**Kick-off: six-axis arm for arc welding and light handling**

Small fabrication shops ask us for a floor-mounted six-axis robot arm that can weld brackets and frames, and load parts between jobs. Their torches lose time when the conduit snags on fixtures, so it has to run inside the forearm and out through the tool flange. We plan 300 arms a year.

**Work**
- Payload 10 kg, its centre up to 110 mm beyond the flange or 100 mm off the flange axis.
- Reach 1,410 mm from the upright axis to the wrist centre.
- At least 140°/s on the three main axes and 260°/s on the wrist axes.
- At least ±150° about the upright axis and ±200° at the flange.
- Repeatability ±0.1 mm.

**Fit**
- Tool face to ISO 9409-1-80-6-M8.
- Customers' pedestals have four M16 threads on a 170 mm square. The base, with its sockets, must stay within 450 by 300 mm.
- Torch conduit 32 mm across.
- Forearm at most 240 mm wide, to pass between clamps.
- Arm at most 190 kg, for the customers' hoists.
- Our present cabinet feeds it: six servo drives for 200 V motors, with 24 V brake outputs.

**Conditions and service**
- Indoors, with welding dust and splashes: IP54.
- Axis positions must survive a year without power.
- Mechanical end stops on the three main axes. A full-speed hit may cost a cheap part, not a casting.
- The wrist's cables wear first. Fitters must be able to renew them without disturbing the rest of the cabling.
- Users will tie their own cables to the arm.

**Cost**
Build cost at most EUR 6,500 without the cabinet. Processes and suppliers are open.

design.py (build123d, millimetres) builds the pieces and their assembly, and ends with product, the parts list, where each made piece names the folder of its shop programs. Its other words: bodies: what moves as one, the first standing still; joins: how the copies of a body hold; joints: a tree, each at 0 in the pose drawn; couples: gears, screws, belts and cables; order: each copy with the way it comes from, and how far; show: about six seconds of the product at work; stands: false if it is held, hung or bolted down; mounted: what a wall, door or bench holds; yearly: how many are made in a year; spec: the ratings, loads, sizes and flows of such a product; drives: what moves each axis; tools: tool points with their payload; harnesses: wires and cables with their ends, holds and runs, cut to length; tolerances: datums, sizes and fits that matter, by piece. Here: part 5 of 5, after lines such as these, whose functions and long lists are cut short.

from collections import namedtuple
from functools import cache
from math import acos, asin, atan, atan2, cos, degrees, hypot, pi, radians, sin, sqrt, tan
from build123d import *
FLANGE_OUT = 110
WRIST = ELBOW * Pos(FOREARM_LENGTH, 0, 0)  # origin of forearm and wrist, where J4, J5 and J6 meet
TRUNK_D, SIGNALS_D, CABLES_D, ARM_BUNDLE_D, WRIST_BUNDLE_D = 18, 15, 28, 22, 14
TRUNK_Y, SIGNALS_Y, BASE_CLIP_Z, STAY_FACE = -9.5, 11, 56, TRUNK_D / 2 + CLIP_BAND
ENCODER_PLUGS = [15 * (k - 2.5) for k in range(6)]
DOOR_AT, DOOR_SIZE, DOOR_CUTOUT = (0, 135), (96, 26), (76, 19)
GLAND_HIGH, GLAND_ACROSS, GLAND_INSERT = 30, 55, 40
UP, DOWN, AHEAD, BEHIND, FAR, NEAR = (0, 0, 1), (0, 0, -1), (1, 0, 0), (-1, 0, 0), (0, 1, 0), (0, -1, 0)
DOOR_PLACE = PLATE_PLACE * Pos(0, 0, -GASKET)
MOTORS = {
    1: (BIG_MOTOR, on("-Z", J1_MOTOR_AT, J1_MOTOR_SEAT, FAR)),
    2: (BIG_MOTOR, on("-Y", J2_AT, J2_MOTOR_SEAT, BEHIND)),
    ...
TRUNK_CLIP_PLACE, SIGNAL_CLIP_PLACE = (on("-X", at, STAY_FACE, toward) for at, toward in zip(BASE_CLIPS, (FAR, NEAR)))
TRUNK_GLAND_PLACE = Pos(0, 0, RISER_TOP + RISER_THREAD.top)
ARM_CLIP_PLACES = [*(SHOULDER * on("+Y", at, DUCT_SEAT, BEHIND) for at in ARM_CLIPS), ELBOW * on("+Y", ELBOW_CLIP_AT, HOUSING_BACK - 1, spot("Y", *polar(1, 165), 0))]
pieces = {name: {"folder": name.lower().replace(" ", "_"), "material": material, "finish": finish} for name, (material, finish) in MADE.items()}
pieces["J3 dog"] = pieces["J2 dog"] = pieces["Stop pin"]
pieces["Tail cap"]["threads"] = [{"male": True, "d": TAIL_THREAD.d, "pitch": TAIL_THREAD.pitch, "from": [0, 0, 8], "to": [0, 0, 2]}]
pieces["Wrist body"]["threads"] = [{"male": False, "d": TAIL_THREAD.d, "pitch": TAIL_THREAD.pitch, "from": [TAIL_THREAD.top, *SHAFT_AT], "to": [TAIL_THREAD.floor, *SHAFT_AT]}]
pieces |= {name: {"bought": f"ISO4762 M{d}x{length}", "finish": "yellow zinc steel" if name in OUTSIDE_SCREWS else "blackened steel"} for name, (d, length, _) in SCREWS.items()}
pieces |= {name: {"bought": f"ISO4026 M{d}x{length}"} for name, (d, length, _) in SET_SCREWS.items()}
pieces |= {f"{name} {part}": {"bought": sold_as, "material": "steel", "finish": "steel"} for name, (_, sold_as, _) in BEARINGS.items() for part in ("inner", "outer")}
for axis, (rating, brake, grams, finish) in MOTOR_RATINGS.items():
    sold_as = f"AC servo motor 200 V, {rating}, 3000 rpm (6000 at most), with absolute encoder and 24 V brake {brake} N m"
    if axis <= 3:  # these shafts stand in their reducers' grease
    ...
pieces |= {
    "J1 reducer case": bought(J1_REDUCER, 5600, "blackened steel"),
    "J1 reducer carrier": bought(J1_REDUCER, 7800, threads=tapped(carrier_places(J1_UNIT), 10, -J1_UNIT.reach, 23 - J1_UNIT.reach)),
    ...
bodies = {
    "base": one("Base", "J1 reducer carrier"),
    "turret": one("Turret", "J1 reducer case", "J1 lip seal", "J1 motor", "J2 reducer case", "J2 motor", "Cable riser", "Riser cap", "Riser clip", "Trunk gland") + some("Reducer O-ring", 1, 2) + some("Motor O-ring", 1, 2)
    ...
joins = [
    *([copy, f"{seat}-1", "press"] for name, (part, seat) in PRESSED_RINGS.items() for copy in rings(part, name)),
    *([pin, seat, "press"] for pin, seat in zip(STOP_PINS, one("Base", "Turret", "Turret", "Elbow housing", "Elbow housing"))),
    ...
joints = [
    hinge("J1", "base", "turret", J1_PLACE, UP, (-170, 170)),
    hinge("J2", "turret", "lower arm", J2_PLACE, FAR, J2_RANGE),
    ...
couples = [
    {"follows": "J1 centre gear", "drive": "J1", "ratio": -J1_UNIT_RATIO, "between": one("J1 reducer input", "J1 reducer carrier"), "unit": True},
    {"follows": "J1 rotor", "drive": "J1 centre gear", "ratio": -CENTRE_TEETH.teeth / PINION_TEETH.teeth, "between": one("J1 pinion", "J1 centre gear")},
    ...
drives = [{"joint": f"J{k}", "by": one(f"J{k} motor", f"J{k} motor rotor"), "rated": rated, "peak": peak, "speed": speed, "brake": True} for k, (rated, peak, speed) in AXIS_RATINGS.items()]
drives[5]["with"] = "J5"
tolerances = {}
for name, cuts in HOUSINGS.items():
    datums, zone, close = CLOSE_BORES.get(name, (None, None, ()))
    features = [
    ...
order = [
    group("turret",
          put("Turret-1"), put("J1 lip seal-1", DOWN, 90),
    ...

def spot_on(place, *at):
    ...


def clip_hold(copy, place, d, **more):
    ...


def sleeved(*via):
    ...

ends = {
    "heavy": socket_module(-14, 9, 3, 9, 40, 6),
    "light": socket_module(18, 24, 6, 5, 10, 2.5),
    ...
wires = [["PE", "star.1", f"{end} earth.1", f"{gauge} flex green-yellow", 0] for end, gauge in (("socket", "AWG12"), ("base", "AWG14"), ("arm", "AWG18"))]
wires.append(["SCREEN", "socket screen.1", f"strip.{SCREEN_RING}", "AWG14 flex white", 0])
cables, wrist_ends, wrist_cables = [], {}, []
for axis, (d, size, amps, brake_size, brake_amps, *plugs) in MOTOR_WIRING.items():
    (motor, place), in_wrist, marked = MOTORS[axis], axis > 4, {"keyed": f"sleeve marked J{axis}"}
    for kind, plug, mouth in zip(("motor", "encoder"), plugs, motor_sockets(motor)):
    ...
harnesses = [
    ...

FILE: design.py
    {
        "name": "Arm",
        "after": "Hatch screw-1",  # the clips are closed round it as it is laid
        "ends": ends,
        "holds": {
            "box": {"at": [-62, TRUNK_Y, 24], "along": AHEAD},
            "base": clip_hold("Trunk clip-1", TRUNK_CLIP_PLACE, TRUNK_D),
            "signal box": {"at": [-62, SIGNALS_Y + 3, 24], "along": AHEAD},
            "signal base": clip_hold("Signal clip-1", SIGNAL_CLIP_PLACE, SIGNALS_D),
            "turret": {"by": "Trunk gland-1", "at": spot_on(TRUNK_GLAND_PLACE, 0, 0, GLAND_HIGH / 2), "along": UP},
            "arm foot": clip_hold("Arm clip-1", ARM_CLIP_PLACES[0], ARM_BUNDLE_D),
            "arm head": clip_hold("Arm clip-2", ARM_CLIP_PLACES[1], ARM_BUNDLE_D),
            "elbow": clip_hold("Arm clip-3", ARM_CLIP_PLACES[2], ARM_BUNDLE_D),
            "elbow fork": {"at": [140, 72, 996], "along": [1, 0.4, 0]},
        },
        "runs": [
            *([f"board{axis}", length, [-138, 0.7 * y, 56], "signal box"] for axis, y, length in zip(MOTORS, ENCODER_PLUGS, (145, 133, 130, 125, 125, 135))),
            ["signal box", 85, [-14, SIGNALS_Y, 30], "signal base", 457, [0, SIGNALS_Y, 200], "turret"],
            ["heavy", 105, "box"],
            ["light", 110, "box"],
            ["socket screen", 118, "box"],
            ["socket earth", 51, "star", 58, "box"],
            ["base earth", 64, "star"],
            {"via": ["box", 85, [-14, TRUNK_Y, 30], "base", 396, [0, TRUNK_Y, 200], "strip"], "cover": "grey braid"},
            ["strip", 64, "turret"],
            ["turret", 465, [-8, 18, 570], [-22, 60, 590], [-20, 112, 535], [-5, 112, 410], [-22, 106, 355], "motor1"],
            ["turret", 360, [-10, 14, 558], [-24, 44, 568], [-28, 86, 520], [-22, 88, 415], "encoder1"],
            ["turret", 415, [0, 20, 572], [6, 64, 592], [22, 122, 530], "motor2"],
            ["turret", 415, [6, 20, 560], [22, 75, 576], [46, 158, 490], "encoder2"],
            sleeved("turret", 770, [-20, 20, 584], [-68, 68, 587], [-116, 74, 500], [-130, 10, 438], [-84, -46, 420], [-10, -65, 425], [70, -85, 452], [130, -93, 495], "arm foot"),
            sleeved("arm foot", 174, "arm head") | {"in": "Cable duct-1"},
            ["arm foot", 60, [126, -99, 570], "arm earth"],
            sleeved("arm head", 630, [132, -78, 790], [110, -15, 795], [70, 50, 700], [4, 66, 720], [20, 30, 820], "elbow"),
            ["elbow", 235, [58, 22, 945], [36, 34, 990], [34, 76, 1005], "motor3"],
            ["elbow", 240, [74, 30, 960], [76, 85, 1004], "encoder3"],
            sleeved("elbow", 165, [76, 34, 945], [100, 52, 986], "elbow fork"),
            ["elbow fork", 115, "motor4"],
            ["elbow fork", 170, [215, 122, 1040], "encoder4"],
            *(["elbow fork", length, end] for end, length in (("motor5", 110), ("motor6", 110), ("encoder5", 95), ("encoder6", 85))),
        ],
        "wires": wires,
        "cables": cables,
    },
    {
        "name": "Backup",
        "after": "Connector plate screw-1",
        "ends": {
            "holder": {"on": "Cell holder-1", "by": "lead", "at": spot_on(DOOR_PLACE, 28.5, DOOR_AT[1], 9), "out": FAR, "row": UP, "pitch": 3},
            "board": {"board": "Encoder board-1", "ref": "J8"},
        },
        "runs": [["holder", 70, [-150, 40, 138], [-148, 30, 130], "board"]],
        "wires": [["CELL", "holder.1", "board.1", "AWG26 red", 0.001], ["GND", "holder.2", "board.2", "AWG26 black", 0.001]],
    },
]

product = {
    "name": "Six-axis hollow-wrist industrial robot arm",
    "yearly": 300,
    "pieces": pieces,
    "bodies": bodies,
    "joins": joins,
    "joints": joints,
    "couples": couples,
    "drives": drives,
    "tools": [{"on": "Tool flange-1", "at": list((WRIST * Pos(FLANGE_OUT, 0, 0)).position), "payload_kg": 10}],
    "order": order,
    "harnesses": harnesses,
    "tolerances": tolerances,
    "show": [
        {"move": {"J1": -60, "J2": 20, "J3": -10, "J4": 0, "J5": 70, "J6": -120}, "seconds": 1.2},
        {"move": {"J1": -40, "J2": 45, "J3": -8, "J4": -45, "J5": 55, "J6": -120}, "seconds": 0.8},
        {"move": {"J1": 0, "J2": 28, "J3": 22, "J4": 0, "J5": 40, "J6": 0}, "seconds": 1.2, "steady": True},
        {"move": {"J1": 40, "J2": 45, "J3": -8, "J4": 45, "J5": 55, "J6": 120}, "seconds": 1.2, "steady": True},
        {"move": {"J1": 70, "J2": -10, "J3": -35, "J4": 100, "J5": -50, "J6": 120}, "seconds": 1.1},
        {"move": {"J1": 0, "J2": 0, "J3": 0, "J4": 0, "J5": 0, "J6": 0}, "seconds": 1},
    ],
    "stands": False,
    "mounted": ["Base-1"],
    "spec": {"grams": 170000, "mates": [["Tool flange-1", "PCD 80"]]},
}
